Builders of commercial cleaning robots need a gearless hub motor that carries its own controller and angle sensor. Their machines weigh 35 to 50 kg, run on two driven 100 mm wheels, work at night among people and must creep smoothly along walls. They buy the motor for their own robots, 20,000 a year, and exchange a failed one whole.

The wheel and chassis already exist. The wheel is a sleeve bored 76 mm, 40 mm deep. Its end web has an 18 H7 pilot bore and three M3 screws on a 30 mm circle, which enter 3 to 4 mm. The chassis socket is 10 mm deep and takes a 26 mm round boss with three flats 11.5 mm from the axis. Three M3 screws on a 21 mm circle, midway between the flats, enter 4.5 to 6 mm. The lead leaves sideways, opposite the top screw.

The maker is a small-motor factory. Its winding machines fill at most half of a slot with copper, and its budget allows one set of tools.

| Need | Target or limit |
|---|---|
| Continuous duty | 1.2 N m at 200 rpm, 37 W drawn |
| Peak | 4.5 N m at standstill, for 3 s |
| Speed without load | 300 rpm at 24 V |
| Wheel load | 250 N across the axis, anywhere along the sleeve |
| Angle known at switch-on | within steps of 0.2 degrees |
| Protection | IP54; wet floors |
| Commands | RS-485 |
| Supply cut while rolling | no damage |
| Diameter beyond the sleeve | 86 mm |
| Length, pilot to chassis face | 66 mm |
| Mass | 850 g |
| Factory cost | US$40 |

## Design

## What the wheel asks

Half of a 50 kg robot puts 250 N on each wheel. At a 50 mm radius, 1.2 N m gives 24 N of pull and 4.5 N m gives 90 N. At 300 rpm the robot runs at 1.6 m/s.

Heights below run along the axis from the wheel face toward the chassis. The tyre's middle may lie anywhere from 0 to 40 mm. The chassis face is at 57 mm, so the worst tipping moment there is 250 × 57 = 14.3 N m.

The boss stands still and the drum turns round it. Nothing electrical rotates, so no slip rings are needed.

## Choices that fix the layout

| Choice | Taken | Alternative | Why it loses |
|---|---|---|---|
| Slots and poles | 18 and 20 | 12 and 14 | Each pole carries 20/14 of the flux, so the steel wall grows from 2 to 2.9 mm. The sleeve stops it growing outward. The air gap's radius drops 0.9 mm and torque about 5%. It cogs 84 times a turn instead of 180. |
| Bearings | one at each end, centres 27.5 mm apart | two 608s side by side | With the load at 40 mm, the nearer bearing to it sees 250 × 29/7 = 1,040 N. Spread bearings see 350 N at most. |
| Chassis-side bearing | 6706, 30 × 37 × 4 | 6806, 30 × 42 × 7 | It adds 3 mm of width for strength that is not needed. |
| Rotor cup | drawn from 2 mm sheet | turned from bar | About 1.5 kg of bar for a 200 g cup does not fit US$40. |
| Driver board | chassis end of the coils | wheel end | The lead would have to pass the core and the 608, and the heat would start far from the chassis. |

The chassis-side bearing must pass over the 26 mm boss, which rules out a 25 mm bore.

## Torque from a 75 mm drum

The drum is 75.25 mm across and bored 71.25 mm. Twenty magnets, 2.3 mm thick, leave an air gap of 0.4 mm round a 65.8 mm core.

A tooth 3.9 mm wide in an 18.2 mm stack carries 0.128 mWb at 1.8 T. Half of that in the cup's 2 mm wall, over the magnets' 20 mm length, is 1.6 T.

Each phase has six coils of 55 turns in series:

- **Flux linkage:** 330 × 0.945 × 0.128 mWb = 0.040 Wb.
- **Torque constant:** 1.5 × 10 × 0.040 = 0.6 N m/A, taken as 0.59.
- **Free speed:** 24 V at 93% modulation gives 12.9 V a phase. 12.9/(10 × 0.0399) = 32.3 rad/s, or about 309 rpm.
- **Resistance:** 330 turns of 53 mm in 0.55 mm wire give 1.27 ohm at 20 °C and 1.57 ohm at 80 °C.
- **Stall at 80 °C:** about 8.1 A. The linear figure is 4.8 N m; I estimate 4.5 N m after saturation and with warm magnets.

More turns would lose the free speed, and fewer would lose torque per ampere. Copper fills 44% of the lined slot, within what the winders manage.

If a stall holds one phase at full current, it takes 8.1² × 1.57 = 103 W into about 37 g of copper. That is 7 K/s, so the controller cuts a stall after 5 s. A thermistor lies between a coil of phase U and one of phase V.

## Carrying the wheel

With the load at the wheel face, the 608 sees 250 × 38.5/27.5 = 350 N, against 1.4 kN. With the load at 40 mm, the 6706 sees 264 N, against 0.95 kN.

The 608's middle lies 3.9 mm beyond the shaft's seat in the hub. The 7.48 mm shank is stressed to 350 × 3.9/41 = 33 MPa. It is non-magnetic stainless steel, because the encoder's magnet sits in its tip.

The shank slides into the hub with 0.02 mm of play and is held by retaining compound. A press fit of 0.03 mm would stretch the cast neck by about 0.4%, past its yield. The tolerances of shaft and bore add up to 0.03 mm, so the play runs from 0.004 to 0.036 mm and the neck is never stretched. At the end of its 7.5 mm seat the shank presses on the neck with 350/56 + 6 × 350 × 7.65/422 = 44 MPa, against a yield of about 160 MPa. That pulls the neck's 2.25 mm wall apart with about 44 × 7.5/4.5 = 73 MPa in every turn, so its fatigue has still to be worked out.

The boss ring, 26 mm outside and 16 mm inside, keeps more than half of its 19,200 mm⁴ after flats, notch and threads. Bending is therefore below 14,300 × 13/9,600 = 19 MPa. The two lower chassis screws take about 400 N each from the tipping moment.

Both standing bearing rings slide in greased fits, and a wave washer preloads the pair with 30 N. Pull away from the chassis ends on a shoulder under the 6706. Thrust toward the chassis above 30 N moves the drum 0.25 mm to a stop.

## Electronics behind the coils

A 69 mm ring board sits at 31.3 mm, held by three M2 screws on the base's 50 mm flange. A silicone pad takes its heat into the flange and on to the chassis. Five pins bring up the three phases and the thermistor.

A magnetic angle chip faces the shaft's magnet from an 18 mm board in the base. The board stands 2 mm from the shaft tip. Even 12 bits give steps of 0.09 degrees.

If the supply is cut while the drive is slowing the robot, the rail rises. Above 30 V a comparator shuts the three low switches and the winding takes the energy. For 25 kg at 1.5 m/s that is 28 J, or 0.7 K in 112 g of copper.

The four-core lead enters through the recess and a rubber seal, runs down the bore and leaves through a window to a locking plug on the driver. A cable tie behind the seal takes a pull. A second window passes the encoder's link.

## Keeping wet floors out

The cover runs round the boss with a gap of 0.6 mm, and the sealed 6706 lies behind it. On the wheel face, the bonded hub shuts the centre and closed thread inserts shut three of the six holes. The other three run on through the hub's flange and are filled only by their rivets. The cover is pressed and bonded into the cup, which saves a screwed, gasketed joint. It also has a raised ridge and a sunk field.

## Materials and processes at 20,000 a year

| Piece | Material | Process and what it asks |
|---|---|---|
| Rotor cup | DC01 steel | drawn, then bored at mouth and centre |
| Base, cover, hub | A380 aluminium | die cast with draft; seats turned |
| Stub shaft | 303 stainless | turned and ground |
| Laminations, 52 | M270-35A | stamped in a progressive die |
| Slot liners, 18 | PET film | die cut and creased |
| Insulators, spacer | PA6-GF30 | injection moulded |
| Coils, 18 | enamelled copper | wound on the teeth |
| Thread inserts, 3 | C10C steel | cold formed and tapped |
| Cable seal | NBR | compression moulded |
| Thermal pad | silicone | die cut |
| Boards, 2 | FR4 | placed and reflowed |

Magnets, bearings, washer, circlip, rivets, screws, pins, thermistor and connectors are bought.

## Closing it once

1. Stack and bond the core, fit liners, insulators and pins, and wind it.
2. Bond the core to the base. Screw in the encoder board from the wheel end.
3. Lay the pad, lower the driver over the pins, screw it down and solder. Plug in link and lead, and press in the seal.
4. Bond the shaft into the hub and press the hub into the cup. Add rivets, inserts, 608, circlip, encoder magnet, spacer and magnets.
5. Put the wave washer in the base. Bring rotor and stator together on a guided fixture, because the magnets pull. Program and try the driver while it lies open.
6. Press on the cover with its bearing, calibrate and test.

Later firmware goes in over RS-485. A failed motor is exchanged.

## Check against the brief

The model that follows doesn't have the new winding and the stronger inner plug and socket asked for below; its release waits for them.

| Target | Verdict |
|---|---|
| 1.2 N m at 200 rpm, 37 W | To be tested. 25 W of output and 10 W in warm copper leave 2 W for iron, bearings and drive. |
| 4.5 N m for 3 s | Not met from 80 °C; to be tested with the new winding. Above about 80 °C in the winding it falls short, so a 3 s stall must start below about 60 °C. Continuous duty is reckoned at 80 °C, so the coils need fewer turns of thicker wire, their number worked out for a stall that starts there. That puts more current through the driver and both plugs of the lead, which must be checked for it. |
| 300 rpm | To be tested; 309 rpm calculated, a thin margin. |
| 250 N wheel load | To be tested. Bearings (350 N at most) and boss (below 19 MPa) hold by calculation. The hub's neck (about 73 MPa in its wall) and the cup's 2 mm floor are bent afresh each turn; both must be worked out for fatigue before release. The hold of the retaining compound on the shaft must be tested warm with the drum turning under the full wheel load. |
| 0.2 degree steps | Met with a 12-bit chip; 0.09 degrees. |
| Smooth creep, work at night among people | Not shown. It cogs 180 times a turn, but how strongly, and how loud the motor is, must be measured. |
| IP54 | To be tested; the greased sliding ring of the 6706 and the three rivet holes are the places to watch. |
| RS-485 | Met; transceiver on the driver. |
| Supply cut while rolling | To be tested; 0.7 K calculated. |
| Sleeve and 86 mm | Met; drum 75.25 mm, rim 77.5 mm. |
| Wheel and chassis joints | Met; pilot 17.99 mm, boss and thread circles as given. |
| 66 mm length | Met; 59.5 mm. |
| 850 g | Met; about 730 g: cup 200, core 200, copper 110, magnets 66, castings 100, the rest 54. |
| US$40 | Not costed. The drawn cup, the castings and the bonded closure serve it, but parts, labour and the one set of tools must be priced before release. |

Two weak spots come with the layout, and a third is still open. The motor cannot be opened for repair. Hard side thrust toward the chassis shifts the drum 0.25 mm. A warm stall draws 155 W, or 6.5 A, through an inner plug rated for 6.5 A continuous, and short peaks reach 8.5 A; the new winding raises both currents. The inner plug and its socket must therefore give way to a pair rated for more.

design.py (build123d, millimetres) builds the pieces and their assembly, and ends with product, the parts list, where each made piece names the folder of its shop programs. Its other words: bodies: what moves as one, the first standing still; joins: how the copies of a body hold; joints: a tree, each at 0 in the pose drawn; flexible: thin and springy; cables: drawn only; order: each copy with the way it comes from, and how far; show: about six seconds of the product at work; stands: false if it is held, hung or bolted down; mounted: what a wall, door or bench holds; set: formed after fitting; part_of: the larger machine; in_place: wound, tied or threaded where it sits; carries: the load of its use; yearly: how many are made in a year; spec: the ratings, loads, sizes and flows of such a product; drives: what moves each axis; tolerances: datums, sizes and fits that matter, by piece. Part 1 of 2:

FILE: design.py
"""Gearless outer-rotor hub servo motor, 75 mm: 18 slots, 20 poles, drive and encoder inside the drum.

Heights ending in _Z are measured along the motor's axis, from the output face toward the mounting boss.
Angles are seen from the boss, with 90 at the top.
"""
import math

from build123d import *


DRUM_D = 75.25
BODY_L = 42
RIM_D = 77.5
RIM_T = 1.5
LEAD_IN = 0.4  # chamfer at seats and bores
GLUE = 0.05  # play of a bonded seat

# Rotor cup
CUP_T = 2  # sheet thickness
CUP_L = BODY_L - RIM_T
CUP_BORE = DRUM_D - 2 * CUP_T
CUP_EDGE_R = 2.5
MOUTH_D, MOUTH_L = 71.6, 4  # turned seat for the cover
OUTPUT_PCD = 30  # wheel face: three ISO metric M3 with 4 of full thread, screws enter 3 to 4
OUTPUT_THREAD = 3
OUTPUT_ANGLES = (30, 150, 270)
RIVET_ANGLES = (90, 210, 330)
RIVET_SINK_D, RIVET_SINK = 4.7, 1.1

# Semi-tubular steel rivets 2.5 x 5 hold the hub; their ends are rolled over on its flange
RIVET_D, RIVET_HEAD_D, RIVET_HEAD_H = 2.5, 4.5, 0.8
RIVET_HOLE, RIVET_BORE, RIVET_SOLID, RIVET_ROLL_D, RIVET_ROLL_H = 2.6, 1.75, 3, 3.8, 0.6

# Closed steel inserts carry the wheel's threads; knurled into the floor from inside, they end just under its face
INSERT_D, INSERT_KNURL, INSERT_SUNK = 4.5, 0.1, 0.05
INSERT_FLANGE_D, INSERT_FLANGE_T = 6, 1
INSERT_TOP_Z, INSERT_TAPER, INSERT_EDGE = 6.5, 0.8, 0.2
INSERT_THREAD_Z, INSERT_HOLE_Z = 5, 5.75  # the tap's tip goes two pitches past the full thread

# Hub: its spigot centres the wheel, its flange is bonded and riveted to the floor from inside
SPIGOT_D, SPIGOT_H = 18, 2.5
SPIGOT_PLAY = 0.01  # outside the floor: ISO 286 18 g6, for a wheel bored 18 H7
SPIGOT_PRESS = 0.05  # inside the floor only
HUB_D, HUB_T = 38, 2.5
HUB_NECK_D = 12  # bears on the inner ring of the 608
HUB_FLOOR_Z = -0.8  # bottom of the shaft's seat
HUB_NOTCH_W = 6.8  # clears the inserts
DRAFT = 2  # degrees, on faces that stay as cast

# Bearings, as bore, outside, width, ball, number of balls
INNER_BEARING = (8, 22, 7, 4, 7)  # ISO 15 size 608-2RS, clearance C3
COVER_BEARING = (30, 37, 4, 1.6, 26)  # ISO 15 size 6706-2RS, clearance C3
INNER_BEARING_Z, COVER_BEARING_Z = 7.5, 36.5
BEARING_GRIP = 0.008  # interference of the two turning rings
BEARING_SLIDE = 0.025  # play of the two standing rings, which are greased and slide; 60 K of warming takes 0.019 of it under the 6706
END_FLOAT = 0.25  # thrust toward the chassis moves the drum so far, until the 608's outer ring meets its shoulder
WAVE_OD, WAVE_ID, WAVE_T, WAVE_H = 20.4, 16.8, 0.3, 1.2  # free height 1.7; 30 N, and 46 N at the shoulder
WAVE_ROOM_D = 20.6
CLIP_T, CLIP_B, CLIP_LUG, CLIP_WIDE, CLIP_GAP, CLIP_HOLE = 0.8, 1.5, 3.2, 2.4, 1.8, 1.2  # DIN 471 8 x 0.8
CLIP_GROOVE_D, CLIP_GROOVE_W = 7.6, 0.9
CLIP_Z = INNER_BEARING_Z + INNER_BEARING[2]

# Stub shaft with the encoder's magnet in its tip
SHAFT_D = INNER_BEARING[0]
SHAFT_TIP_Z = 18.5
HUB_BORE, SHAFT_PLAY = 7.5, 0.02  # a close sliding fit, bonded; a press fit would overstretch the cast neck
DISC_D, DISC_T = 6, 2.5

# Stator core
SLOTS = 18
SHEETS, SHEET_T = 52, 0.35
STACK = SHEETS * SHEET_T
CORE_Z = 7.5
CORE_TOP_Z = CORE_Z + STACK
CORE_D, CORE_BORE = 65.8, 30
TOOTH_W = 3.9
TOOTH_ROOT, TOOTH_NECK = 17.2, 31.75  # from the axis to the yoke's flat and to the shoe
SLOT_MOUTH = 2.4
PUNCH_R = 0.2
KEY_W, KEY_H = 3, 1.2
FIRST_TOOTH = 330
TOOTH_PITCH = 360 / SLOTS

# Slot liners of class B polyester film
LINER_T, LINER_PLAY, LINER_R = 0.19, 0.03, 0.2
LINER_SIDE = TOOTH_W / 2 + LINER_PLAY + LINER_T
LINER_ROOT = 17.3  # from the axis to its back
LINER_LIP = 4.3  # from the tooth's middle to its edge under the shoe

# Insulators on both ends of the core; they shut the liners in, and a peg in each slot locates them
CROWN_H = 1  # rounded cap on each tooth's end
COLLAR_BORE, COLLAR_H = 34.8, 1
CHEEK_W, CHEEK_T, CHEEK_H = 2 * LINER_LIP, 0.9, 3.5
PEG_W, PEG_T, PEG_L = 1.6, 0.9, 1.5
COIL_ROOT = 18.3
COIL_NECK = TOOTH_NECK - LINER_PLAY - LINER_T

# Terminal pins in posts of the upper insulator: three for the phases, two for the thermistor
PHASE_TEETH, NTC_TOOTH, NTC_SPAN = (0, 3, 6), 12, 2.8
PIN_R = 32.8
PIN_D, PIN_L, PIN_COLLAR_D, PIN_COLLAR_T, PIN_GRIP = 1, 6.2, 1.6, 0.3, 0.08
POST_WALL, POST_UNDER, POST_H = 0.9, 1.6, 3.6  # the posts overhang the magnets' ends

# Coils: 55 turns fill 44% of the lined slot with copper and leave a lane of 0.75 between neighbours
# They give 0.59 N m/A and 1.27 ohm a phase at 20 C; at 24 V, 309 rpm free, and at stall 4.9 N m cold (8.5 A) and 4.5 N m at 80 C (8.1 A)
COPPER_D, WIRE_D = 0.55, 0.59  # bare, and over the enamel
WIRE_PITCH = 0.6
LAYERS = ((21, 0), (0.5, 16.5), (11, 0), (0.5, 5.5))  # where each layer starts and ends, in pitches from the shoe
COIL_W, COIL_L = 2 * LINER_SIDE + 0.02, STACK + 2 * CROWN_H + 0.02  # inside
COIL_R = CROWN_H
BEND_STEPS = [math.radians(a) for a in (0, 30, 60, 90)]

# Rotor magnets and their spacer
POLES = 20
MAGNET_T, MAGNET_L, MAGNET_ARC = 2.3, 20, 16
MAGNET_R = (CUP_BORE - GLUE) / 2
MAGNET_Z = CORE_Z + (STACK - MAGNET_L) / 2
SPACER_D, SPACER_T, SPACER_DRAFT = 70.9, 1.8, 0.5
FINGER_W, FINGER_T, FINGER_L = 0.95, 1.4, 3

# Base. Chassis face: flatted boss with three ISO metric M3, screws enter 4.5 to 6
BOSS_D, BOSS_H, BOSS_TOP_Z = 26, 14, 57
BOSS_EDGE = 0.3
FLAT_R = 11.5
FLAT_ANGLES = (30, 150, 270)
MOUNT_PCD, MOUNT_THREAD = 21, 3
MOUNT_DEPTH, MOUNT_DRILLED = 7, 8.5
MOUNT_ANGLES = (90, 210, 330)
RECESS_D, RECESS_H = 16, 10
NOTCH_W, NOTCH_H, NOTCH_ANGLE = 7, 9, 270
BASE_FOOT_Z = 7.3
STOP_Z = CLIP_Z + END_FLOAT
WAVE_SEAT_Z = CLIP_Z + WAVE_H
ENCODER_ROOM_D = 18.4
WEB_Z, WEB_T, WEB_HOLE = 21.5, 3.4, 8.4  # carries the encoder board
PASSAGE_D, PASSAGE_DRAFT = 14, 1  # cable way under the seal
SHOULDER_D = 32  # stops the core and the cover bearing
FLANGE_D, FLANGE_Z, FLANGE_T = 50, 28.8, 2  # takes the driver's heat
FLANGE_EDGE = 0.8  # clears the coils' third layer
LAND_D, LAND_H = 5, 0.5
SEAT_TOP_Z = 40.7
KEYWAY_PLAY, KEYWAY_DRAFT = 0.25, 1
WINDOW_H, WINDOW_R, WINDOW_Z, WINDOW_FROM, WINDOW_DRAFT = 3.4, 0.8, 33.9, 3, 1
LEAD_ANGLE, LINK_ANGLE, LINK_ACROSS = NOTCH_ANGLE, 180, -1
WINDOWS = ((LEAD_ANGLE, 0, 11.8), (LINK_ANGLE, LINK_ACROSS, 6.2))  # angle, offset and width; lead and link pass with their plugs on
PITCHES = {2: 0.4, 3: 0.5}  # ISO metric coarse

# Cover
FIELD_D, FIELD_H, FIELD_BEVEL = 67.4, 1, 0.8  # sunk field inside the rim
RIDGE_FOOT_D, RIDGE_OUT_D, RIDGE_IN_D, RIDGE_H = 52.4, 49.8, 46.2, 3
MOAT_D = 42.6  # inner foot of the ridge
RING_D, RING_H = 37.2, 0.9  # raised ring round the boss
GAP_D = 27.2  # labyrinth gap round the boss
COVER_T = 1.7
COVER_SPIGOT_L, COVER_PRESS = 3.5, 0.06
HOUSING_D = 41.6  # round the bearing
ABUTMENT_D = 35.4  # bears on the outer ring only
HOLLOW_IN_D, HOLLOW_OUT_D, HOLLOW_Z = 45.4, 48.2, 41.4  # cored under the ridge
BLEND = 0.5

# Cable seal at the bottom of the recess. It clears the notch on its way in, a cone squeezes it into its seat,
# and its lower edge springs out into a groove, which holds it against a pull on the lead
SEAL_T, SEAL_SEAT_D, SEAL_SQUEEZE = 4.5, 14.6, 1.3
SEAL_CONE, SEAL_GROOVE_D, SEAL_GROOVE_W = 1.4, 15.8, 2
SEAL_Z = BOSS_TOP_Z - RECESS_H - SEAL_T
SEAL_HOLE, SEAL_MOUTH_D, SEAL_EDGE = 3.2, 5.4, 0.8
SEAL_SEAT_Z = SEAL_Z + SEAL_T - SEAL_EDGE
SEAL_FLOOR, CORE_GRIP = 1.6, 0.2  # each core has a tight hole of its own

# Cable tie 2.5 wide round the lead; it bears on the seal from inside and keeps a pull off the driver's socket
CABLE_TIE_BUNDLE = SEAL_HOLE
CABLE_TIE_W, CABLE_TIE_T = 2.5, 1
CABLE_TIE_HEAD_L, CABLE_TIE_HEAD_W, CABLE_TIE_HEAD_H = 5, 4.7, 3.6
TIE_Z = SEAL_Z - CABLE_TIE_HEAD_W / 2

# Boards and their screws
SCREW_D, SCREW_L, SCREW_HEAD_D, SCREW_HEAD_H, SCREW_HOLE = 2, 4, 4, 1.6, 2.2  # ISO 7045 M2 x 4
DRIVER_D, DRIVER_BORE, DRIVER_T = 69, 33, 1.2
DRIVER_Z = FLANGE_Z + FLANGE_T + LAND_H
DRIVER_TOP_Z = DRIVER_Z + DRIVER_T
DRIVER_PCD, DRIVER_ANGLES = 44.4, (0, 120, 240)
PIN_HOLE = 1.4
PAD_T, PAD_BORE = 0.6, 33.6  # squeezed to the lands' height
ENCODER_D, ENCODER_T = 18, 1
ENCODER_Z = WEB_Z - ENCODER_T
ENCODER_PCD, ENCODER_ANGLES = 12.8, (0, 180)
BEAD_D, BEAD_L = 1.4, 3

# Board link: JST SH, four ways
SH_PITCH, SH_WAYS = 1, 4
SOCKET_W, SOCKET_T, SOCKET_L = 6, 2.9, 4.25
PLUG_W, PLUG_T, PLUG_L, PLUG_IN = 5, 1.8, 5, 3
PLUG_BACK_T, PLUG_BACK_L = 2.8, 1.5
PLUG_KEY, PLUG_GRIP = 0.3, 0.03
SOCKET_R = 27.5  # mouth of the driver's socket
LINK_WIRE, LINK_BOW = 0.6, 2

# Inner end of the lead: Molex Pico-Lock 2.0, four ways
LOCK_PITCH, LOCK_W, LOCK_T, LOCK_L, LOCK_ARMS = 2, 12, 2, 5.6, 2
LOCK_NOSE_W, LOCK_NOSE_T, LOCK_IN = 8.4, 1.2, 3.7
LOCK_BACK_W, LOCK_BACK_L = 11, 1.5
LOCK_R = 27  # mouth of its socket on the driver

# Lead with a keyed Micro-Fit 3.0 plug, 2 x 2 ways, 8.5 A a contact
# Each core: diameter, finish, place in the seal (across, along), way in the driver's plug, way in the outer plug
CORES = {
    "+24V": (1.5, "black plastic", (0.85, 0), 1.5, (1, -1)),
    "A": (0.9, "dark grey plastic", (0, 1.1), 0.5, (-1, -1)),
    "B": (0.9, "dark grey plastic", (0, -1.1), -0.5, (-1, 1)),
    "GND": (1.5, "black plastic", (-0.85, 0), -1.5, (1, 1)),
}
FIT_PITCH, FIT_W, FIT_BODY, FIT_NOSE, FIT_SILO, FIT_HOLE = 3, 6.9, 7.4, 6.6, 2.4, 1.6
FIT_LATCH_W, FIT_LATCH_T, FIT_LATCH_L = 3, 1, 11
FIT_X = 20

UP = (Align.CENTER, Align.CENTER, Align.MIN)
DOWN = (Align.CENTER, Align.CENTER, Align.MAX)


def polar(radius, angle, across=0):
    """x and y of a point on the ray at that angle, or so far to its left."""
    c, s = math.cos(math.radians(angle)), math.sin(math.radians(angle))
    return radius * c - across * s, radius * s + across * c


def on_circle(pcd, angles, z=0):
    return [(*polar(pcd / 2, angle), z) for angle in angles]


def lean(height, degrees=DRAFT):
    return height * math.tan(math.radians(degrees))


def tooth_angle(tooth):
    return FIRST_TOOTH + tooth * TOOTH_PITCH


def half_section(*corners):
    """A face to revolve about Z, from corners (diameter, z) or (diameter, z, blend radius)."""
    with BuildSketch(Plane.XZ) as section:
        Polygon(*[(d / 2, z) for d, z, *_ in corners], align=None)
        for d, z, blend in (corner for corner in corners if len(corner) == 3):
            fillet(section.vertices().sort_by_distance((d / 2, z, 0))[0], blend)
    return section.sketch


def make_rotor_cup():
    with BuildPart() as cup:
        wall = half_section(
            (SPIGOT_D, 0), (DRUM_D, 0, CUP_EDGE_R), (DRUM_D, CUP_L),
            (MOUTH_D + 2 * LEAD_IN, CUP_L), (MOUTH_D, CUP_L - LEAD_IN), (MOUTH_D, CUP_L - MOUTH_L),
            (CUP_BORE, CUP_L - MOUTH_L - LEAD_IN), (CUP_BORE, CUP_T, CUP_EDGE_R - CUP_T),
            (SPIGOT_D + 2 * LEAD_IN, CUP_T), (SPIGOT_D, CUP_T - LEAD_IN))
        revolve(wall, Axis.Z)
        with Locations(on_circle(OUTPUT_PCD, OUTPUT_ANGLES)):
            Cylinder(INSERT_D / 2, CUP_T, align=UP, mode=Mode.SUBTRACT)
        with Locations(on_circle(OUTPUT_PCD, RIVET_ANGLES)):
            Cylinder(RIVET_HOLE / 2, CUP_T, align=UP, mode=Mode.SUBTRACT)
            Cylinder(RIVET_SINK_D / 2, RIVET_SINK, align=UP, mode=Mode.SUBTRACT)
    return cup.part


def make_thread_insert():
    shank, flange = INSERT_D + INSERT_KNURL, CUP_T + INSERT_FLANGE_T
    core = OUTPUT_THREAD - PITCHES[OUTPUT_THREAD]
    with BuildPart() as insert:
        body = half_section(
            (OUTPUT_THREAD, INSERT_SUNK), (shank - 2 * INSERT_EDGE, INSERT_SUNK), (shank, INSERT_SUNK + INSERT_EDGE), (shank, CUP_T),
            (INSERT_FLANGE_D, CUP_T, INSERT_EDGE), (INSERT_FLANGE_D, flange, INSERT_EDGE), (INSERT_D, flange, INSERT_EDGE),
            (INSERT_D, INSERT_TOP_Z - INSERT_TAPER), (INSERT_D - 2 * INSERT_TAPER, INSERT_TOP_Z), (0, INSERT_TOP_Z), (0, INSERT_HOLE_Z),
            (core, INSERT_HOLE_Z), (core, INSERT_THREAD_Z), (OUTPUT_THREAD, INSERT_THREAD_Z))
        revolve(body, Axis.Z)
    return insert.part


def hub_notches(foot=CUP_T):
    with BuildPart() as notches:
        with BuildSketch(Plane.XY.offset(foot)):
            with PolarLocations(OUTPUT_PCD / 2 + HUB_NOTCH_W / 2, len(OUTPUT_ANGLES), OUTPUT_ANGLES[0]):
                SlotCenterToCenter(HUB_NOTCH_W, HUB_NOTCH_W)
        extrude(amount=CUP_T + HUB_T - foot, taper=-DRAFT)
    return notches.part


def make_hub():
    top, pilot, land = CUP_T + HUB_T, SPIGOT_D - SPIGOT_PLAY, SPIGOT_D + SPIGOT_PRESS
    with BuildPart() as hub:
        body = half_section(
            (0, -SPIGOT_H), (pilot - 2 * LEAD_IN, -SPIGOT_H), (pilot, LEAD_IN - SPIGOT_H), (pilot, 0), (land, LEAD_IN / 2), (land, CUP_T),
            (HUB_D, CUP_T), (HUB_D, top), (HUB_NECK_D + 2 * lean(INNER_BEARING_Z - top), top, 1), (HUB_NECK_D, INNER_BEARING_Z),
            (HUB_BORE + 2 * LEAD_IN, INNER_BEARING_Z), (HUB_BORE, INNER_BEARING_Z - LEAD_IN), (HUB_BORE, HUB_FLOOR_Z), (0, HUB_FLOOR_Z))
        revolve(body, Axis.Z)
        add(hub_notches(), mode=Mode.SUBTRACT)
        with Locations(on_circle(OUTPUT_PCD, RIVET_ANGLES, CUP_T)):
            Cylinder(RIVET_HOLE / 2, HUB_T, align=UP, mode=Mode.SUBTRACT)
    return hub.part


def make_hub_rivet():
    """As set; its head bears on z = 0."""
    grip, rim = CUP_T - RIVET_SINK + HUB_T, RIVET_HEAD_H / 4
    with BuildPart() as rivet:
        shank = half_section(
            (0, -rim), (RIVET_HEAD_D, -rim), (RIVET_HEAD_D, 0), (RIVET_D, 0), (RIVET_D, grip), (RIVET_ROLL_D, grip),
            (RIVET_ROLL_D, grip + RIVET_ROLL_H, 0.4), (RIVET_BORE, grip + RIVET_ROLL_H, 0.4), (RIVET_BORE, grip), (0, RIVET_SOLID))
        revolve(shank, Axis.Z)
        with BuildSketch(Plane.XZ):
            with BuildLine():
                Polyline((0, -RIVET_HEAD_H), (0, -rim), (RIVET_HEAD_D / 2, -rim))
                TangentArc((0, -RIVET_HEAD_H), (RIVET_HEAD_D / 2, -rim), tangent=(1, 0))
            make_face()
        revolve(axis=Axis.Z)
    return rivet.part


def make_stub_shaft():
    shank, journal, pocket = HUB_BORE - SHAFT_PLAY, SHAFT_D + BEARING_GRIP, DISC_D + GLUE
    foot = HUB_FLOOR_Z + LEAD_IN
    with BuildPart() as shaft:
        body = half_section(
            (0, HUB_FLOOR_Z), (shank - 2 * LEAD_IN, HUB_FLOOR_Z), (shank, foot), (shank, INNER_BEARING_Z),
            (journal, INNER_BEARING_Z + LEAD_IN), (journal, CLIP_Z), (CLIP_GROOVE_D, CLIP_Z),
            (CLIP_GROOVE_D, CLIP_Z + CLIP_GROOVE_W), (journal, CLIP_Z + CLIP_GROOVE_W),
            (journal, SHAFT_TIP_Z - LEAD_IN), (journal - 2 * LEAD_IN, SHAFT_TIP_Z),
            (pocket, SHAFT_TIP_Z), (pocket, SHAFT_TIP_Z - DISC_T), (0, SHAFT_TIP_Z - DISC_T))
        revolve(body, Axis.Z)
    return shaft.part


def make_cover():
    field, under = BODY_L - FIELD_H, BODY_L - FIELD_H - COVER_T
    crest, ring = BODY_L + RIDGE_H, BODY_L + RING_H
    spigot, foot = MOUTH_D + COVER_PRESS, CUP_L - COVER_SPIGOT_L
    seat, seat_top = COVER_BEARING[1] - BEARING_GRIP, COVER_BEARING_Z + COVER_BEARING[2]
    skirt = spigot - 2 * (COVER_T + LEAD_IN)
    with BuildPart() as cover:
        outside = [
            (RIM_D, CUP_L), (RIM_D, BODY_L), (FIELD_D, BODY_L, BLEND), (FIELD_D - 2 * FIELD_BEVEL, field, BLEND),
            (RIDGE_FOOT_D, field, 2 * BLEND), (RIDGE_OUT_D, crest, BLEND), (RIDGE_IN_D, crest, BLEND), (MOAT_D, BODY_L, 2 * BLEND),
            (RING_D + 2 * lean(RING_H, 15), BODY_L), (RING_D, ring, BLEND), (GAP_D, ring)]
        inside = [
            (GAP_D, ring - COVER_T), (ABUTMENT_D, ring - COVER_T), (ABUTMENT_D, seat_top), (seat, seat_top),
            (seat, COVER_BEARING_Z + LEAD_IN), (seat + 2 * LEAD_IN, COVER_BEARING_Z), (HOUSING_D, COVER_BEARING_Z),
            (HOUSING_D + 2 * lean(under - COVER_BEARING_Z, 5), under, 2 * BLEND), (HOLLOW_IN_D, HOLLOW_Z, 2 * BLEND),
            (HOLLOW_OUT_D, HOLLOW_Z, 2 * BLEND), (RIDGE_OUT_D, under, BLEND),
            (skirt - 2 * lean(under - foot, 5), under, 2 * BLEND), (skirt, foot),
            (spigot - 2 * LEAD_IN, foot), (spigot, foot + LEAD_IN), (spigot, CUP_L)]
        revolve(half_section(*outside, *inside), Axis.Z)
    return cover.part


def cable_window(angle, across, width):
    """The room that a side core leaves in the base's wall, widening outward."""
    with BuildPart() as window:
        with BuildSketch(Plane((*polar(WINDOW_FROM, angle, across), WINDOW_Z), x_dir=(0, 0, 1), z_dir=(*polar(1, angle), 0))):
            RectangleRounded(WINDOW_H, width, WINDOW_R)
        extrude(amount=SHOULDER_D / 2 + 1 - WINDOW_FROM, taper=-WINDOW_DRAFT)
    return window.part


def keyway():
    """Cast groove in the core's seat, widening toward the foot."""
    with BuildPart() as groove:
        with BuildSketch(Plane.XY.offset(CORE_TOP_Z).rotated((0, 0, FIRST_TOOTH))):
            with Locations((CORE_BORE / 2 - KEY_H - KEYWAY_PLAY, 0)):
                Rectangle(2 * KEY_W, KEY_W + KEYWAY_PLAY, align=(Align.MIN, Align.CENTER))
        extrude(amount=-CORE_TOP_Z, taper=-KEYWAY_DRAFT)
    return groove.part


def make_base(tapped=True):
    core_seat, bearing_seat = CORE_BORE - GLUE, COVER_BEARING[0] - BEARING_SLIDE
    bore, deck = INNER_BEARING[1] + BEARING_SLIDE, FLANGE_Z + FLANGE_T
    web_top, edge, groove_top = WEB_Z + WEB_T, BOSS_EDGE, SEAL_Z + SEAL_GROOVE_W
    with BuildPart() as base:
        outside = [
            (core_seat - 2 * LEAD_IN, BASE_FOOT_Z), (core_seat, BASE_FOOT_Z + LEAD_IN), (core_seat, CORE_TOP_Z),
            (SHOULDER_D, CORE_TOP_Z), (SHOULDER_D + 2 * lean(FLANGE_Z - CORE_TOP_Z), FLANGE_Z, 1),
            (FLANGE_D - 2 * FLANGE_EDGE, FLANGE_Z), (FLANGE_D, FLANGE_Z + FLANGE_EDGE), (FLANGE_D, deck),
            (SHOULDER_D + 2 * lean(COVER_BEARING_Z - deck), deck, BLEND), (SHOULDER_D, COVER_BEARING_Z), (bearing_seat, COVER_BEARING_Z),
            (bearing_seat, SEAT_TOP_Z - LEAD_IN), (bearing_seat - 2 * LEAD_IN, SEAT_TOP_Z), (BOSS_D, SEAT_TOP_Z),
            (BOSS_D, BOSS_TOP_Z - edge), (BOSS_D - 2 * edge, BOSS_TOP_Z)]
        inside = [
            (RECESS_D + 2 * edge, BOSS_TOP_Z), (RECESS_D, BOSS_TOP_Z - edge), (RECESS_D, SEAL_SEAT_Z + SEAL_CONE),
            (SEAL_SEAT_D, SEAL_SEAT_Z), (SEAL_SEAT_D, groove_top), (SEAL_GROOVE_D, groove_top), (SEAL_GROOVE_D, SEAL_Z), (PASSAGE_D, SEAL_Z),
            (PASSAGE_D - 2 * lean(SEAL_Z - web_top, PASSAGE_DRAFT), web_top, 1), (WEB_HOLE + 2 * lean(WEB_T, 5), web_top),
            (WEB_HOLE, WEB_Z), (ENCODER_ROOM_D, WEB_Z), (ENCODER_ROOM_D + 2 * lean(WEB_Z - WAVE_SEAT_Z, 3), WAVE_SEAT_Z),
            (WAVE_ROOM_D, WAVE_SEAT_Z), (WAVE_ROOM_D, STOP_Z), (bore, STOP_Z), (bore, BASE_FOOT_Z + LEAD_IN), (bore + 2 * LEAD_IN, BASE_FOOT_Z)]
        revolve(half_section(*outside, *inside), Axis.Z)
        with BuildSketch(Plane.XY.offset(BOSS_TOP_Z)):
            with PolarLocations(FLAT_R, len(FLAT_ANGLES), FLAT_ANGLES[0]):
                Rectangle(BOSS_D / 2, BOSS_D, align=(Align.MIN, Align.CENTER))
        extrude(amount=-BOSS_H, mode=Mode.SUBTRACT)
        with BuildSketch(Plane.XY.offset(BOSS_TOP_Z)):
            Rectangle(BOSS_D, NOTCH_W, rotation=NOTCH_ANGLE, align=(Align.MIN, Align.CENTER))
        extrude(amount=-NOTCH_H, mode=Mode.SUBTRACT)
        with Locations(on_circle(DRIVER_PCD, DRIVER_ANGLES, DRIVER_Z)):
            Cylinder(LAND_D / 2, LAND_H, align=DOWN)
        add([*[cable_window(*window) for window in WINDOWS], keyway()], mode=Mode.SUBTRACT)
        if tapped:
            with Locations(on_circle(MOUNT_PCD, MOUNT_ANGLES, BOSS_TOP_Z)):
                Cylinder(MOUNT_THREAD / 2, MOUNT_DEPTH, align=DOWN, mode=Mode.SUBTRACT)
                Cylinder((MOUNT_THREAD - PITCHES[MOUNT_THREAD]) / 2, MOUNT_DRILLED, align=DOWN, mode=Mode.SUBTRACT)
            with Locations(on_circle(DRIVER_PCD, DRIVER_ANGLES, DRIVER_Z)):
                Cylinder(SCREW_D / 2, LAND_H + FLANGE_T, align=DOWN, mode=Mode.SUBTRACT)
            with Locations(on_circle(ENCODER_PCD, ENCODER_ANGLES, WEB_Z)):
                Cylinder(SCREW_D / 2, WEB_T + 1, align=UP, mode=Mode.SUBTRACT)
    return base.part


def make_lamination():
    with BuildPart() as sheet:
        with BuildSketch() as outline:
            Circle(CORE_D / 2)
            RegularPolygon(TOOTH_NECK, SLOTS, major_radius=False, rotation=TOOTH_PITCH / 2, mode=Mode.SUBTRACT)
            with PolarLocations(TOOTH_NECK, SLOTS, TOOTH_PITCH / 2):
                Rectangle(CORE_D - CORE_BORE, SLOT_MOUTH, mode=Mode.SUBTRACT)
            RegularPolygon(TOOTH_ROOT, SLOTS, major_radius=False, rotation=TOOTH_PITCH / 2)
            with PolarLocations(TOOTH_ROOT, SLOTS):
                Rectangle(TOOTH_NECK - TOOTH_ROOT, TOOTH_W, align=(Align.MIN, Align.CENTER))
            Circle(CORE_BORE / 2, mode=Mode.SUBTRACT)
            with Locations((CORE_BORE / 2, 0)):
                Rectangle(2 * KEY_H, KEY_W)
            fillet([v for v in outline.vertices() if TOOTH_ROOT < math.hypot(v.X, v.Y) < math.hypot(TOOTH_NECK, TOOTH_W)], PUNCH_R)
        extrude(amount=SHEET_T)
    return sheet.part


def liner_corners():
    """The corners of the film's middle, from one lip round to the other, in a slot that lies along X."""
    half, side, back = TOOTH_PITCH / 2, LINER_SIDE - LINER_T / 2, LINER_ROOT + LINER_T / 2
    root, neck = (back - side * math.sin(math.radians(half))) / math.cos(math.radians(half)), COIL_NECK + LINER_T / 2
    flank = [polar(x, -half, y) for x, y in ((neck, LINER_LIP), (neck, side), (root, side))]
    return flank + [(x, -y) for x, y in reversed(flank)]


def make_slot_liner():
    with BuildLine() as middle:
        FilletPolyline(*liner_corners(), radius=LINER_R + LINER_T / 2)
    with BuildPart() as liner:
        with BuildSketch():
            trace(middle.line, LINER_T)
        extrude(amount=STACK)
    return liner.part


def make_slot_insulator():
    with BuildPart() as cap:
        with BuildSketch(Plane.YZ.offset(COIL_ROOT)) as crown:
            Rectangle(2 * LINER_SIDE, CROWN_H, align=(Align.CENTER, Align.MIN))
            fillet(crown.vertices().group_by(Axis.Y)[-1], CROWN_H - 0.01)
        extrude(amount=COIL_NECK - COIL_ROOT)
        with Locations((COIL_NECK, 0)):
            Box(CHEEK_T, CHEEK_W, CHEEK_H, align=(Align.MIN, Align.CENTER, Align.MIN))
    with BuildPart() as insulator:
        with BuildSketch():
            RegularPolygon(COIL_ROOT, SLOTS, major_radius=False, rotation=TOOTH_PITCH / 2)
            Circle(COLLAR_BORE / 2, mode=Mode.SUBTRACT)
        extrude(amount=COLLAR_H)
        with PolarLocations(0, SLOTS):
            add(cap.part)
        with BuildSketch():
            with PolarLocations(LINER_ROOT + LINER_T + LINER_PLAY + PEG_T / 2, SLOTS, TOOTH_PITCH / 2):
                RectangleRounded(PEG_T, PEG_W, LINER_R)
        extrude(amount=-PEG_L, taper=1)
    return insulator.part


def pin_places(first=FIRST_TOOTH):
    """x and y of each terminal pin, with tooth 0 at that angle."""
    places = {phase: polar(PIN_R, first + tooth * TOOTH_PITCH) for phase, tooth in zip("UVW", PHASE_TEETH)}
    return places | {f"NTC{n}": polar(PIN_R, first + NTC_TOOTH * TOOTH_PITCH, side * NTC_SPAN / 2) for n, side in ((1, -1), (2, 1))}


def post_outlines():
    reach = PIN_D / 2 + POST_WALL
    with BuildSketch() as posts:
        for tooth, span in (*[(tooth, 0) for tooth in PHASE_TEETH], (NTC_TOOTH, NTC_SPAN)):
            with PolarLocations(COIL_NECK, 1, tooth * TOOTH_PITCH):
                Rectangle(PIN_R + reach - COIL_NECK, span + 2 * reach, align=(Align.MIN, Align.CENTER))
    return posts.sketch


def make_terminal_insulator():
    with BuildPart() as insulator:
        add(make_slot_insulator())
        extrude(post_outlines().moved(Pos(Z=POST_UNDER)), amount=POST_H - POST_UNDER)
        with BuildSketch(Plane.XY.offset(POST_H)):
            with Locations(*pin_places(0).values()):
                Circle((PIN_D - PIN_GRIP) / 2)
        extrude(amount=POST_UNDER - POST_H, mode=Mode.SUBTRACT)
    return insulator.part


def make_terminal_pin():
    """Its collar bears on z = 0."""
    foot, point_l = POST_UNDER - POST_H, PIN_D / 3
    with BuildPart() as pin:
        body = half_section(
            (0, foot), (PIN_D - point_l, foot), (PIN_D, foot + point_l), (PIN_D, 0), (PIN_COLLAR_D, 0), (PIN_COLLAR_D, PIN_COLLAR_T),
            (PIN_D, PIN_COLLAR_T), (PIN_D, foot + PIN_L - point_l), (PIN_D - 2 * point_l, foot + PIN_L), (0, foot + PIN_L))
        revolve(body, Axis.Z)
    return pin.part


def coil_passes():
    """Each run of the wire through a slot: how far it lies from the insulator, and from the tooth's shoe."""
    passes = []
    for layer, (first, last) in enumerate(LAYERS):
        count = round(2 * abs(last - first))
        passes += [((layer + 0.5) * WIRE_PITCH, (first + (last - first) * n / count + 0.5) * WIRE_PITCH) for n in range(count + 1)]
    return passes


def coil_path():
    """The wire's two ends, and each bend as start, way in, way out, radius and advance along the tooth.

    Z runs from the shoe inward and Y along the slots. The wire moves on by half a pitch over each end of the tooth;
    where it skips to a shorter layer, it does so in the second bend.
    """
    passes, bends = coil_passes(), []
    for n, ((build, z), (next_build, next_z)) in enumerate(zip(passes, passes[1:])):
        side = 1 if n % 2 else -1
        along, over, radius, next_radius = Vector(0, side), Vector(-side, 0), COIL_R + build, COIL_R + next_build
        early = (next_z - z) / 2 if abs(next_z - z) < WIRE_PITCH else 0
        top = side * (COIL_L / 2 + next_build)
        bends += [(Vector(side * (COIL_W / 2 + build), top, z) - along * radius, along, over, radius, early),
                  (Vector(-side * (COIL_W / 2 + next_build), top, z + early) - over * next_radius, over, -along, next_radius, next_z - z - early)]
    (build, z), (last_build, last_z) = passes[0], passes[-1]
    return Vector(-COIL_W / 2 - build, COIL_L / 2 + build, z), Vector(COIL_W / 2 + last_build, COIL_L / 2 + last_build, last_z), bends


def make_coil():
    first, last, bends = coil_path()
    edges, at = [], first
    for start, way_in, way_out, radius, advance in bends:
        turn = [start + (way_in * math.sin(a) + way_out * (1 - math.cos(a))) * radius + Vector(0, 0, advance * 2 * a / math.pi) for a in BEND_STEPS]
        if abs(advance) > WIRE_PITCH:  # the wire eases into and out of a skip
            turn[0], turn[-1] = turn[0] - way_in * WIRE_D, turn[-1] + way_out * WIRE_D
        edges += [Edge.make_line(at, turn[0]), Edge.make_spline(turn, tangents=[way_in, way_out], scale=False)]
        at = turn[-1]
    with BuildPart() as coil:
        with BuildSketch(Plane(first, z_dir=(0, 1, 0))):
            Circle(WIRE_D / 2)
        sweep(path=Wire([*edges, Edge.make_line(at, last)]), clean=False)
    return coil.part


def make_magnet():
    with BuildPart() as magnet:
        with BuildSketch(Plane.XZ.rotated((0, 0, -MAGNET_ARC / 2))):
            with Locations((MAGNET_R, 0)):
                Rectangle(MAGNET_T, MAGNET_L, align=(Align.MAX, Align.MIN))
        revolve(axis=Axis.Z, revolution_arc=MAGNET_ARC)
    return magnet.part


def make_magnet_spacer():
    outer, high = SPACER_D, MAGNET_Z - CUP_T
    inner, taper = outer - 2 * SPACER_T, 2 * lean(high, SPACER_DRAFT)
    with BuildPart() as spacer:
        ring = half_section((inner + taper, 0), (outer - taper, 0, 1.1), (outer, high), (inner, high))
        revolve(ring, Axis.Z)
        with BuildSketch(Plane.XY.offset(high)):
            with PolarLocations((outer - SPACER_T) / 2, POLES, 180 / POLES):
                Rectangle(FINGER_T, FINGER_W)
        extrude(amount=FINGER_L, taper=1)
    return spacer.part


def make_cable_seal():
    outer = SEAL_SEAT_D + SEAL_SQUEEZE
    with BuildPart() as seal:
        body = half_section(
            (0, 0), (outer - 2 * SEAL_EDGE, 0), (outer, SEAL_EDGE), (outer, SEAL_T - SEAL_EDGE), (outer - 2 * SEAL_EDGE, SEAL_T),
            (SEAL_MOUTH_D, SEAL_T), (SEAL_HOLE, SEAL_T - (SEAL_MOUTH_D - SEAL_HOLE) / 2), (SEAL_HOLE, SEAL_FLOOR), (0, SEAL_FLOOR))
        revolve(body, Axis.Z)
        for d, _, (across, along), *_ in CORES.values():
            with Locations(polar(along, LEAD_ANGLE, across)):
                Cylinder((d - CORE_GRIP) / 2, SEAL_FLOOR, align=UP, mode=Mode.SUBTRACT)
    return seal.part


def make_thermal_pad():
    with BuildPart() as pad:
        with BuildSketch():
            Circle(FLANGE_D / 2)
            Circle(PAD_BORE / 2, mode=Mode.SUBTRACT)
            with PolarLocations(DRIVER_PCD / 2 + LAND_D / 2, len(DRIVER_ANGLES), DRIVER_ANGLES[0]):
                SlotCenterToCenter(LAND_D, LAND_D + 2 * LEAD_IN, mode=Mode.SUBTRACT)
        extrude(amount=PAD_T)
    return pad.part


def make_driver_board():
    with BuildPart() as board:
        with BuildSketch():
            Circle(DRIVER_D / 2)
            Circle(DRIVER_BORE / 2, mode=Mode.SUBTRACT)
            with Locations(on_circle(DRIVER_PCD, DRIVER_ANGLES)):
                Circle(SCREW_HOLE / 2, mode=Mode.SUBTRACT)
            with Locations(*pin_places().values()):
                Circle(PIN_HOLE / 2, mode=Mode.SUBTRACT)
        extrude(amount=DRIVER_T)
    return board.part


def make_encoder_board():
    with BuildPart() as board:
        with BuildSketch():
            Circle(ENCODER_D / 2)
            with Locations(on_circle(ENCODER_PCD, ENCODER_ANGLES)):
                Circle(SCREW_HOLE / 2, mode=Mode.SUBTRACT)
        extrude(amount=ENCODER_T)
    return board.part


def bearing_ring(size, outer):
    """A ring with its raceway; the outer one carries the two rubber seals."""
    bore, outside, width, ball, _ = size
    pitch, seal = (bore + outside) / 2, width / 12
    land = pitch + ball * (0.8 if outer else -0.8)
    with BuildPart() as ring:
        with BuildSketch(Plane.XZ) as section:
            with Locations((min(land, outside if outer else bore) / 2, 0)):
                Rectangle(abs(land - (outside if outer else bore)) / 2, width, align=Align.MIN)
            chamfer(section.vertices().group_by(Axis.X)[-1 if outer else 0], width / 25)
            if outer:
                with Locations((pitch / 2, seal), (pitch / 2, width - seal)):
                    with Locations((0.02, 0)):
                        Rectangle(ball * 0.8, seal)
            with Locations((pitch / 2, width / 2)):
                Circle(ball / 2 + 0.02, mode=Mode.SUBTRACT)
        revolve(axis=Axis.Z)
    return ring.part


def bearing_balls(size):
    bore, outside, width, ball, count = size
    with BuildPart() as balls:
        with Locations((0, 0, width / 2)):
            with PolarLocations((bore + outside) / 4, count):
                Sphere(ball / 2)
        with BuildSketch(Plane.XZ):
            with Locations(((bore + outside) / 4, width / 2 + ball / 5)):
                Rectangle(ball / 3, ball / 4)
        revolve(axis=Axis.Z)
    return balls.part


def make_inner_bearing_outer_ring():
    return bearing_ring(INNER_BEARING, outer=True)


def make_inner_bearing_inner_ring():
    return bearing_ring(INNER_BEARING, outer=False)


def make_inner_bearing_balls():
    return bearing_balls(INNER_BEARING)


def make_cover_bearing_outer_ring():
    return bearing_ring(COVER_BEARING, outer=True)


def make_cover_bearing_inner_ring():
    return bearing_ring(COVER_BEARING, outer=False)


def make_cover_bearing_balls():
    return bearing_balls(COVER_BEARING)


def make_wave_washer():
    wave = (WAVE_H - WAVE_T) / 2
    rims = [Edge.make_spline([(*polar(d / 2, a), wave + wave * math.cos(math.radians(3 * a))) for a in range(0, 360, 10)], periodic=True) for d in (WAVE_ID, WAVE_OD)]
    with BuildPart() as washer:
        extrude(Face.make_surface_from_curves(*rims), amount=WAVE_T, dir=(0, 0, 1))
    return washer.part


def make_circlip():
    inner, across = CLIP_GROOVE_D / 2, (CLIP_GAP + CLIP_WIDE) / 2
    down = math.sqrt((inner + CLIP_LUG - CLIP_HOLE) ** 2 - across**2)
    with BuildPart() as clip:
        with BuildSketch() as flat:
            with Locations((0, 0.2 * CLIP_B)):
                Circle(inner + 0.8 * CLIP_B)
            with Locations((-across, -0.6 * inner), (across, -0.6 * inner)):
                Rectangle(CLIP_WIDE, inner + CLIP_LUG, align=(Align.CENTER, Align.MAX))
            Circle(inner + CLIP_LUG, mode=Mode.INTERSECT)
            Circle(inner, mode=Mode.SUBTRACT)
            Rectangle(CLIP_GAP, inner + 2 * CLIP_LUG, align=(Align.CENTER, Align.MAX), mode=Mode.SUBTRACT)
            fillet(flat.vertices(), 0.15 * CLIP_B)
            with Locations((-across, -down), (across, -down)):
                Circle(CLIP_HOLE / 2, mode=Mode.SUBTRACT)
        extrude(amount=CLIP_T)
    return clip.part


def make_encoder_magnet():
    with BuildPart() as disc:
        Cylinder(DISC_D / 2, DISC_T, align=UP)
        chamfer(disc.edges().filter_by(GeomType.CIRCLE), 0.15)
    return disc.part


def make_board_screw():
    with BuildPart() as screw:
        body = half_section((0, -SCREW_L), (SCREW_D - 0.5, -SCREW_L), (SCREW_D, 0.25 - SCREW_L), (SCREW_D, 0),
                            (SCREW_HEAD_D, 0), (SCREW_HEAD_D, SCREW_HEAD_H, 0.9), (0, SCREW_HEAD_H))
        revolve(body, Axis.Z)
        with BuildSketch(Plane.XY.offset(SCREW_HEAD_H)):
            Rectangle(SCREW_D, SCREW_D / 4)
            Rectangle(SCREW_D / 4, SCREW_D)
        extrude(amount=-0.6 * SCREW_HEAD_H, mode=Mode.SUBTRACT)
    return screw.part


def make_thermistor():
    with BuildPart() as bead:
        Cylinder(BEAD_D / 2, BEAD_L, rotation=(0, 90, 0))
        fillet(bead.edges().filter_by(GeomType.CIRCLE), 0.4 * BEAD_D)
    return bead.part


def plug_section(grip=0):
    """The link plug's nose, with two keys along one side."""
    with BuildSketch() as section:
        Rectangle(PLUG_T, PLUG_W + grip)
        with GridLocations(0, PLUG_W - 2 * PLUG_KEY, 1, 2), Locations((PLUG_T / 2, 0)):
            Rectangle(PLUG_KEY, 2 * PLUG_KEY)
    return section.sketch


def make_link_socket():
    """Its mouth lies at z = 0 and opens upward."""
    with BuildPart() as socket:
        Box(SOCKET_T, SOCKET_W, SOCKET_L, align=DOWN)
        extrude(plug_section(), amount=-PLUG_IN, mode=Mode.SUBTRACT)
    return socket.part


def make_link_plug():
    with BuildPart() as plug:
        extrude(plug_section(PLUG_GRIP).moved(Pos(Z=-PLUG_IN)), amount=PLUG_L)
        with Locations((0, 0, PLUG_L - PLUG_IN)):
            Box(PLUG_BACK_T, PLUG_W, PLUG_BACK_L, align=DOWN)
        with Locations((0, 0, PLUG_L - PLUG_IN)), GridLocations(0, SH_PITCH, 1, SH_WAYS):
            Cylinder(LINK_WIRE / 2 + 0.05, 1, align=DOWN, mode=Mode.SUBTRACT)
    return plug.part


def lock_section(grip=0):
    """The nose of the lead's inner plug, with a key along one side."""
    with BuildSketch() as section:
        Rectangle(LOCK_NOSE_T, LOCK_NOSE_W + grip)
        with Locations((LOCK_NOSE_T / 2, LOCK_PITCH)):
            Rectangle(PLUG_KEY, 2 * PLUG_KEY)
    return section.sketch


def make_lead_socket():
    """Its mouth lies at z = 0 and opens upward, between two arms that take the plug's locks."""
    with BuildPart() as socket:
        with Locations((0, 0, LOCK_ARMS)):
            Box(LOCK_T, LOCK_W, LOCK_L + LOCK_ARMS, align=DOWN)
        Box(LOCK_T, LOCK_NOSE_W + PLUG_KEY, LOCK_ARMS, align=UP, mode=Mode.SUBTRACT)
        extrude(lock_section(), amount=-LOCK_IN, mode=Mode.SUBTRACT)
    return socket.part


def make_lead_inner_plug():
    body_t = LOCK_T - PLUG_KEY / 2
    with BuildPart() as plug:
        extrude(lock_section(PLUG_GRIP), amount=-LOCK_IN)
        Box(body_t, LOCK_NOSE_W, LOCK_ARMS, align=UP)
        with Locations((0, 0, LOCK_ARMS)):
            Box(body_t, LOCK_BACK_W, LOCK_BACK_L, align=UP)
        with Locations((0, 0, LOCK_ARMS + LOCK_BACK_L)), GridLocations(0, LOCK_PITCH, 1, len(CORES)):
            Cylinder(FIT_HOLE / 2, LOCK_BACK_L, align=DOWN, mode=Mode.SUBTRACT)
    return plug.part


def make_lead_tie():
    """Closed round the lead, which runs along Y, with its tail cut off."""
    r = CABLE_TIE_BUNDLE / 2
    with BuildPart() as tie:
        with Locations((-r - CABLE_TIE_T / 2, 0, -r - CABLE_TIE_HEAD_H / 2)):
            Box(CABLE_TIE_HEAD_L, CABLE_TIE_HEAD_W, CABLE_TIE_HEAD_H)
            fillet(tie.edges().filter_by(Axis.Z), CABLE_TIE_HEAD_L / 5)
            fillet(tie.faces().sort_by(Axis.Z)[0].edges(), CABLE_TIE_T / 3)
            Box(CABLE_TIE_T * 2, CABLE_TIE_W + 0.6, CABLE_TIE_HEAD_H, mode=Mode.SUBTRACT)  # the slot for the tail
            Box(CABLE_TIE_T, CABLE_TIE_W, CABLE_TIE_HEAD_H)  # the tail, cut flush
        with BuildSketch(Plane.XZ):  # the strap leaves the head sideways and comes back down into it
            Circle(r + CABLE_TIE_T)
            with Locations((-(r + CABLE_TIE_T) / 2, -(r + CABLE_TIE_T) / 2)):
                Rectangle(r + CABLE_TIE_T, r + CABLE_TIE_T)
            Circle(r, mode=Mode.SUBTRACT)
            with Locations((-r / 2, -r / 2)):
                Rectangle(r, r, mode=Mode.SUBTRACT)
        extrude(amount=CABLE_TIE_W / 2, both=True)
    return tie.part


def make_lead_plug():
    """The wires enter at x = 0; one silo has a bevel, which keys it."""
    with BuildPart() as plug:
        with BuildSketch(Plane.YZ):
            RectangleRounded(FIT_W, FIT_W, 0.4)
        extrude(amount=FIT_BODY)
        with BuildSketch(Plane.YZ.offset(FIT_BODY)) as silos:
            with GridLocations(FIT_PITCH, FIT_PITCH, 2, 2):
                Rectangle(FIT_SILO, FIT_SILO)
            chamfer(silos.vertices().group_by(Axis.Y)[0][:2], 0.6)
        extrude(amount=FIT_NOSE)
        for x, way in ((0, 1), (FIT_BODY + FIT_NOSE, -1)):
            with BuildSketch(Plane.YZ.offset(x)):
                with GridLocations(FIT_PITCH, FIT_PITCH, 2, 2):
                    Circle(FIT_HOLE / 2)
            extrude(amount=way * FIT_PITCH, mode=Mode.SUBTRACT)
        with Locations((FIT_BODY - FIT_LATCH_T, 0, FIT_W / 2)):
            Box(2 * FIT_LATCH_T, FIT_LATCH_W, FIT_LATCH_T, align=UP)
            with Locations((0, 0, FIT_LATCH_T)):
                Box(FIT_LATCH_L, FIT_LATCH_W, FIT_LATCH_T, align=UP)
    return plug.part


MOTOR = Location((0, BODY_L, RIM_D / 2), (90, 0, 0))
FROM_BOSS, FROM_WHEEL = [0, -1, 0], [0, 1, 0]
COIL_Z = CORE_Z + STACK / 2
COIL_TOP_Z = COIL_Z + COIL_L / 2
LEAD_Z = BOSS_TOP_Z - NOTCH_H / 2  # where the lead runs in the notch
LINKS_R = 19  # the wires between the coil groups lie on the coils' low inner ends, clear of the flange
POST_Z = CORE_TOP_Z + POST_H
WRAP_Z = (POST_Z + PIN_COLLAR_T + DRIVER_Z) / 2  # where the wires are wrapped round their pins
NTC_BEAD_R, NTC_BEAD_Z = 30, CORE_TOP_Z + 1.2  # in the valley between a coil of phase U and one of phase V
NTC_BEAD_ANGLE = tooth_angle(NTC_TOOTH - 0.5)


def seat(z, angle=0, radius=0, across=0):
    return MOTOR * Rot(Z=angle) * Pos(radius, across, z)


def point(radius, angle, z, across=0):
    return [round(v, 3) for v in (MOTOR * Pos(*polar(radius, angle, across), z)).position]


def heading(outward, angle, up, across=0):
    x, y = polar(outward, angle, across)
    return [round(v, 3) for v in (x, -up, y)]


ENCODER_SOCKET = seat(WEB_Z + SOCKET_L, LINK_ANGLE)
DRIVER_SOCKET = seat(DRIVER_TOP_Z + SOCKET_T / 2, LINK_ANGLE, SOCKET_R, LINK_ACROSS) * Rot(Y=-90)
LEAD_SOCKET = seat(DRIVER_TOP_Z + LOCK_T / 2, LEAD_ANGLE, LOCK_R) * Rot(Y=-90)
LEAD_PLUG = Pos(FIT_X, BODY_L - LEAD_Z, FIT_W / 2)


def cable(d, finish, *stations):
    """A wire on the stator through stations (place, direction)."""
    return {"d": d, "finish": finish, "through": [["stator", place, way] for place, way in stations]}


def wire_end(tooth, end):
    across, up, inward = coil_path()[end]
    return point(COIL_NECK - inward, tooth_angle(tooth), COIL_Z + up, -across)


def coil_start(tooth):
    return wire_end(tooth, 0)


def coil_finish(tooth):
    return wire_end(tooth, 1)


def round_the_core(first, last, radius, z):
    """Stations of a wire that lies on the coils' ends, over the teeth between first and last."""
    step = 1 if last > first else -1
    return [(point(radius, tooth_angle(t), z), heading(0, tooth_angle(t), 0, step)) for t in range(first + step, last, step)]


def winding_links():
    """Each phase runs through two opposite groups of three coils, the middle ones reversed, to the star point."""
    def along(tooth, up, way=1):
        return heading(0, tooth_angle(tooth), up, way)

    links, z = [], COIL_TOP_Z + 2 * WIRE_PITCH
    for n, first in enumerate(PHASE_TEETH):
        second, angle = first + SLOTS // 2, tooth_angle(first)
        links.append([(coil_finish(first), heading(0.3, angle, 0.4, 1)), (point(PIN_R - PIN_D / 2, angle, WRAP_Z), heading(1, angle, 0))])
        for t in (first, second):
            links.append([(coil_start(t), along(t, 0.3)), (coil_start(t + 1), along(t + 1, -0.3))])
            links.append([(coil_finish(t + 1), along(t + 1, 0.3)), (coil_finish(t + 2), along(t + 2, -0.3))])
        links.append([(coil_start(first + 2), along(first + 2, 0.3)), *round_the_core(first + 2, second - 1, LINKS_R + (n + 1) * WIRE_PITCH, z),
                      (point(FLANGE_D / 2, tooth_angle(second - 0.5), z), heading(1, tooth_angle(second - 0.5), 0)),
                      (coil_finish(second), heading(1, tooth_angle(second - 0.5), 0.6))])
    before, star, after = (first + SLOTS // 2 + 2 for first in PHASE_TEETH)
    for tooth, way in ((before, 1), (after, -1)):
        links.append([(coil_start(tooth), along(tooth, 0.3, way)), *round_the_core(tooth, star, LINKS_R, z), (coil_start(star), along(star, -0.3, way))])
    return [cable(WIRE_D, "copper", *stations) for stations in links]


def thermistor_wires():
    angle = tooth_angle(NTC_TOOTH)
    return [cable(0.4, "white plastic",
                  (point(NTC_BEAD_R - side * BEAD_L / 6, NTC_BEAD_ANGLE, NTC_BEAD_Z + BEAD_D / 2), FROM_BOSS),
                  (point(NTC_BEAD_R - side * BEAD_L / 6, angle, WRAP_Z, (side - 1) * NTC_SPAN / 2), heading(0.3, angle, 0, 1)),
                  (point(PIN_R - PIN_D / 2, angle, WRAP_Z, side * NTC_SPAN / 2), heading(1, angle, 0))) for side in (-1, 1)]

def board_link():
    """Its slack lies in the cable way as a bow, and lets the plug be drawn back from its socket."""
    wires, tail, level = [], PLUG_L - PLUG_IN, DRIVER_TOP_Z + SOCKET_T / 2
    start, outward = WEB_Z + SOCKET_L + tail, heading(1, LINK_ANGLE, 0)
    for n, colour in enumerate(("red", "black", "yellow", "white")):
        across = (n - (SH_WAYS - 1) / 2) * SH_PITCH
        wires.append(cable(LINK_WIRE, f"{colour} plastic",
                           (point(0, LINK_ANGLE, start, across), FROM_BOSS),
                           (point(-LINK_BOW, LINK_ANGLE, level - LINK_BOW, across + LINK_ACROSS / 2), FROM_BOSS),
                           (point(0, LINK_ANGLE, level, across + LINK_ACROSS), outward),
                           (point(SOCKET_R - tail, LINK_ANGLE, level, across + LINK_ACROSS), outward)))
    return wires


def lead():
    cores, outward, inward = [], heading(1, LEAD_ANGLE, 0), heading(-1, LEAD_ANGLE, 0)
    level = DRIVER_TOP_Z + LOCK_T / 2
    for d, finish, (across, along), way, (row, column) in CORES.values():
        cores.append(cable(d, finish,
                           ([FIT_X, BODY_L - LEAD_Z + column * FIT_PITCH / 2, (FIT_W - row * FIT_PITCH) / 2], [-1, 0, 0]),
                           (point(RIM_D / 2 - FIT_X + 2, LEAD_ANGLE, LEAD_Z - along, across), inward),
                           (point(RECESS_D / 2 - 2, LEAD_ANGLE, LEAD_Z - along, across), inward),
                           (point(along, LEAD_ANGLE, SEAL_Z + SEAL_T - 0.5, across), FROM_WHEEL),
                           (point(along, LEAD_ANGLE, TIE_Z - CABLE_TIE_W / 2, across), FROM_WHEEL),
                           (point(PASSAGE_D / 2 - 1, LEAD_ANGLE, level, way * LOCK_PITCH / 2), outward),
                           (point(LOCK_R - LOCK_ARMS - LOCK_BACK_L, LEAD_ANGLE, level, way * LOCK_PITCH), outward)))
    return cores


def copies(name, count):
    return [f"{name}-{n}" for n in range(1, count + 1)]


def put(names, way, travel=20):
    return {"put": [names] if isinstance(names, str) else names, "from": way, "travel": travel}


if __name__ == "__main__":
    lamination, liner, coil, magnet = make_lamination(), make_slot_liner(), make_coil(), make_magnet()
    screw, socket, plug, pin = make_board_screw(), make_link_socket(), make_link_plug(), make_terminal_pin()
    insert, rivet = make_thread_insert(), make_hub_rivet()
    assembly = Compound(children=[
        MOTOR * make_base(),  # Base-1
        *[seat(CORE_Z + n * SHEET_T, FIRST_TOOTH) * lamination for n in range(SHEETS)],  # Lamination
        *[seat(CORE_Z, tooth_angle(t + 0.5)) * liner for t in range(SLOTS)],  # Slot liner
        seat(CORE_Z, FIRST_TOOTH) * Rot(X=180) * make_slot_insulator(),  # Slot insulator-1
        seat(CORE_TOP_Z, FIRST_TOOTH) * make_terminal_insulator(),  # Terminal insulator-1
        *[MOTOR * Pos(x, y, POST_Z) * pin for x, y in pin_places().values()],  # Terminal pin
        *[seat(COIL_Z, tooth_angle(t), COIL_NECK) * Rot(X=90) * Rot(Y=-90) * coil for t in range(SLOTS)],  # Coil
        seat(NTC_BEAD_Z, NTC_BEAD_ANGLE, NTC_BEAD_R) * make_thermistor(),  # Thermistor-1
        seat(ENCODER_Z) * make_encoder_board(),  # Encoder board-1
        *[seat(ENCODER_Z, a, ENCODER_PCD / 2) * Rot(X=180) * screw for a in ENCODER_ANGLES],  # Board screw
        seat(FLANGE_Z + FLANGE_T) * make_thermal_pad(),  # Thermal pad-1
        seat(DRIVER_Z) * make_driver_board(),  # Driver board-1
        *[seat(DRIVER_TOP_Z, a, DRIVER_PCD / 2) * screw for a in DRIVER_ANGLES],  # Board screw
        ENCODER_SOCKET * socket,  # Encoder socket-1
        DRIVER_SOCKET * socket,  # Driver socket-1
        *[place * plug for place in (ENCODER_SOCKET, DRIVER_SOCKET)],  # Link plug
        LEAD_SOCKET * make_lead_socket(),  # Lead socket-1
        LEAD_SOCKET * make_lead_inner_plug(),  # Lead inner plug-1
        seat(TIE_Z) * Rot(X=90) * make_lead_tie(),  # Lead tie-1
        seat(SEAL_Z) * make_cable_seal(),  # Cable seal-1
        LEAD_PLUG * make_lead_plug(),  # Lead plug-1
        seat(CLIP_Z) * make_wave_washer(),  # Wave washer-1
        seat(INNER_BEARING_Z) * make_inner_bearing_outer_ring(),  # Inner bearing outer ring-1
        seat(INNER_BEARING_Z) * make_inner_bearing_balls(),  # Inner bearing balls-1
        seat(INNER_BEARING_Z) * make_inner_bearing_inner_ring(),  # Inner bearing inner ring-1
        seat(COVER_BEARING_Z) * make_cover_bearing_inner_ring(),  # Cover bearing inner ring-1
        seat(COVER_BEARING_Z) * make_cover_bearing_balls(),  # Cover bearing balls-1
        seat(COVER_BEARING_Z) * make_cover_bearing_outer_ring(),  # Cover bearing outer ring-1
        MOTOR * make_rotor_cup(),  # Rotor cup-1
        *[seat(0, a, OUTPUT_PCD / 2) * insert for a in OUTPUT_ANGLES],  # Thread insert
        MOTOR * make_hub(),  # Hub-1
        *[seat(RIVET_SINK, a, OUTPUT_PCD / 2) * rivet for a in RIVET_ANGLES],  # Hub rivet
        MOTOR * make_stub_shaft(),  # Stub shaft-1
        seat(CLIP_Z) * make_circlip(),  # Circlip-1
        seat(SHAFT_TIP_Z - DISC_T) * make_encoder_magnet(),  # Encoder magnet-1
        seat(CUP_T) * make_magnet_spacer(),  # Magnet spacer-1
        *[seat(MAGNET_Z, n * 360 / POLES) * magnet for n in range(POLES)],  # Magnet
        MOTOR * make_cover(),  # Cover-1
    ])

LAMINATIONS, COILS, MAGNETS, SCREWS = copies("Lamination", SHEETS), copies("Coil", SLOTS), copies("Magnet", POLES), copies("Board screw", 5)
INSERTS, RIVETS = copies("Thread insert", len(OUTPUT_ANGLES)), copies("Hub rivet", len(RIVET_ANGLES))
LINERS, PINS = copies("Slot liner", SLOTS), copies("Terminal pin", len(pin_places()))
INNER_UNIT = [f"Inner bearing {part}-1" for part in ("outer ring", "balls", "inner ring")]
COVER_UNIT = [f"Cover bearing {part}-1" for part in ("outer ring", "balls", "inner ring")]
INNER_NAME = "sealed ball bearing 608-2RS C3, 8 x 22 x 7, 1.4 kN"
COVER_NAME = "sealed thin section ball bearing 6706-2RS C3, 30 x 37 x 4, 0.95 kN"
GREY = "#555558 paint"

product = {
    "name": "Direct drive hub servo motor, 75 mm, 24 V",
    "yearly": 20000,
    "part_of": "cleaning robot",
    "pieces": {
        "Rotor cup": {"folder": "rotor_cup", "material": "steel DC01", "finish": "#66666a paint"},
        "Thread insert": {"folder": "thread_insert", "material": "cold-heading steel C10C", "finish": "#66666a paint"},
        "Hub": {"folder": "hub", "material": "aluminium A380", "finish": "#66666a paint"},
        "Stub shaft": {"folder": "stub_shaft", "material": "stainless steel 303", "finish": "stainless steel"},
        "Magnet spacer": {"folder": "magnet_spacer", "material": "PA6-GF30", "finish": "black plastic"},
        "Cover": {"folder": "cover", "material": "aluminium A380", "finish": GREY},
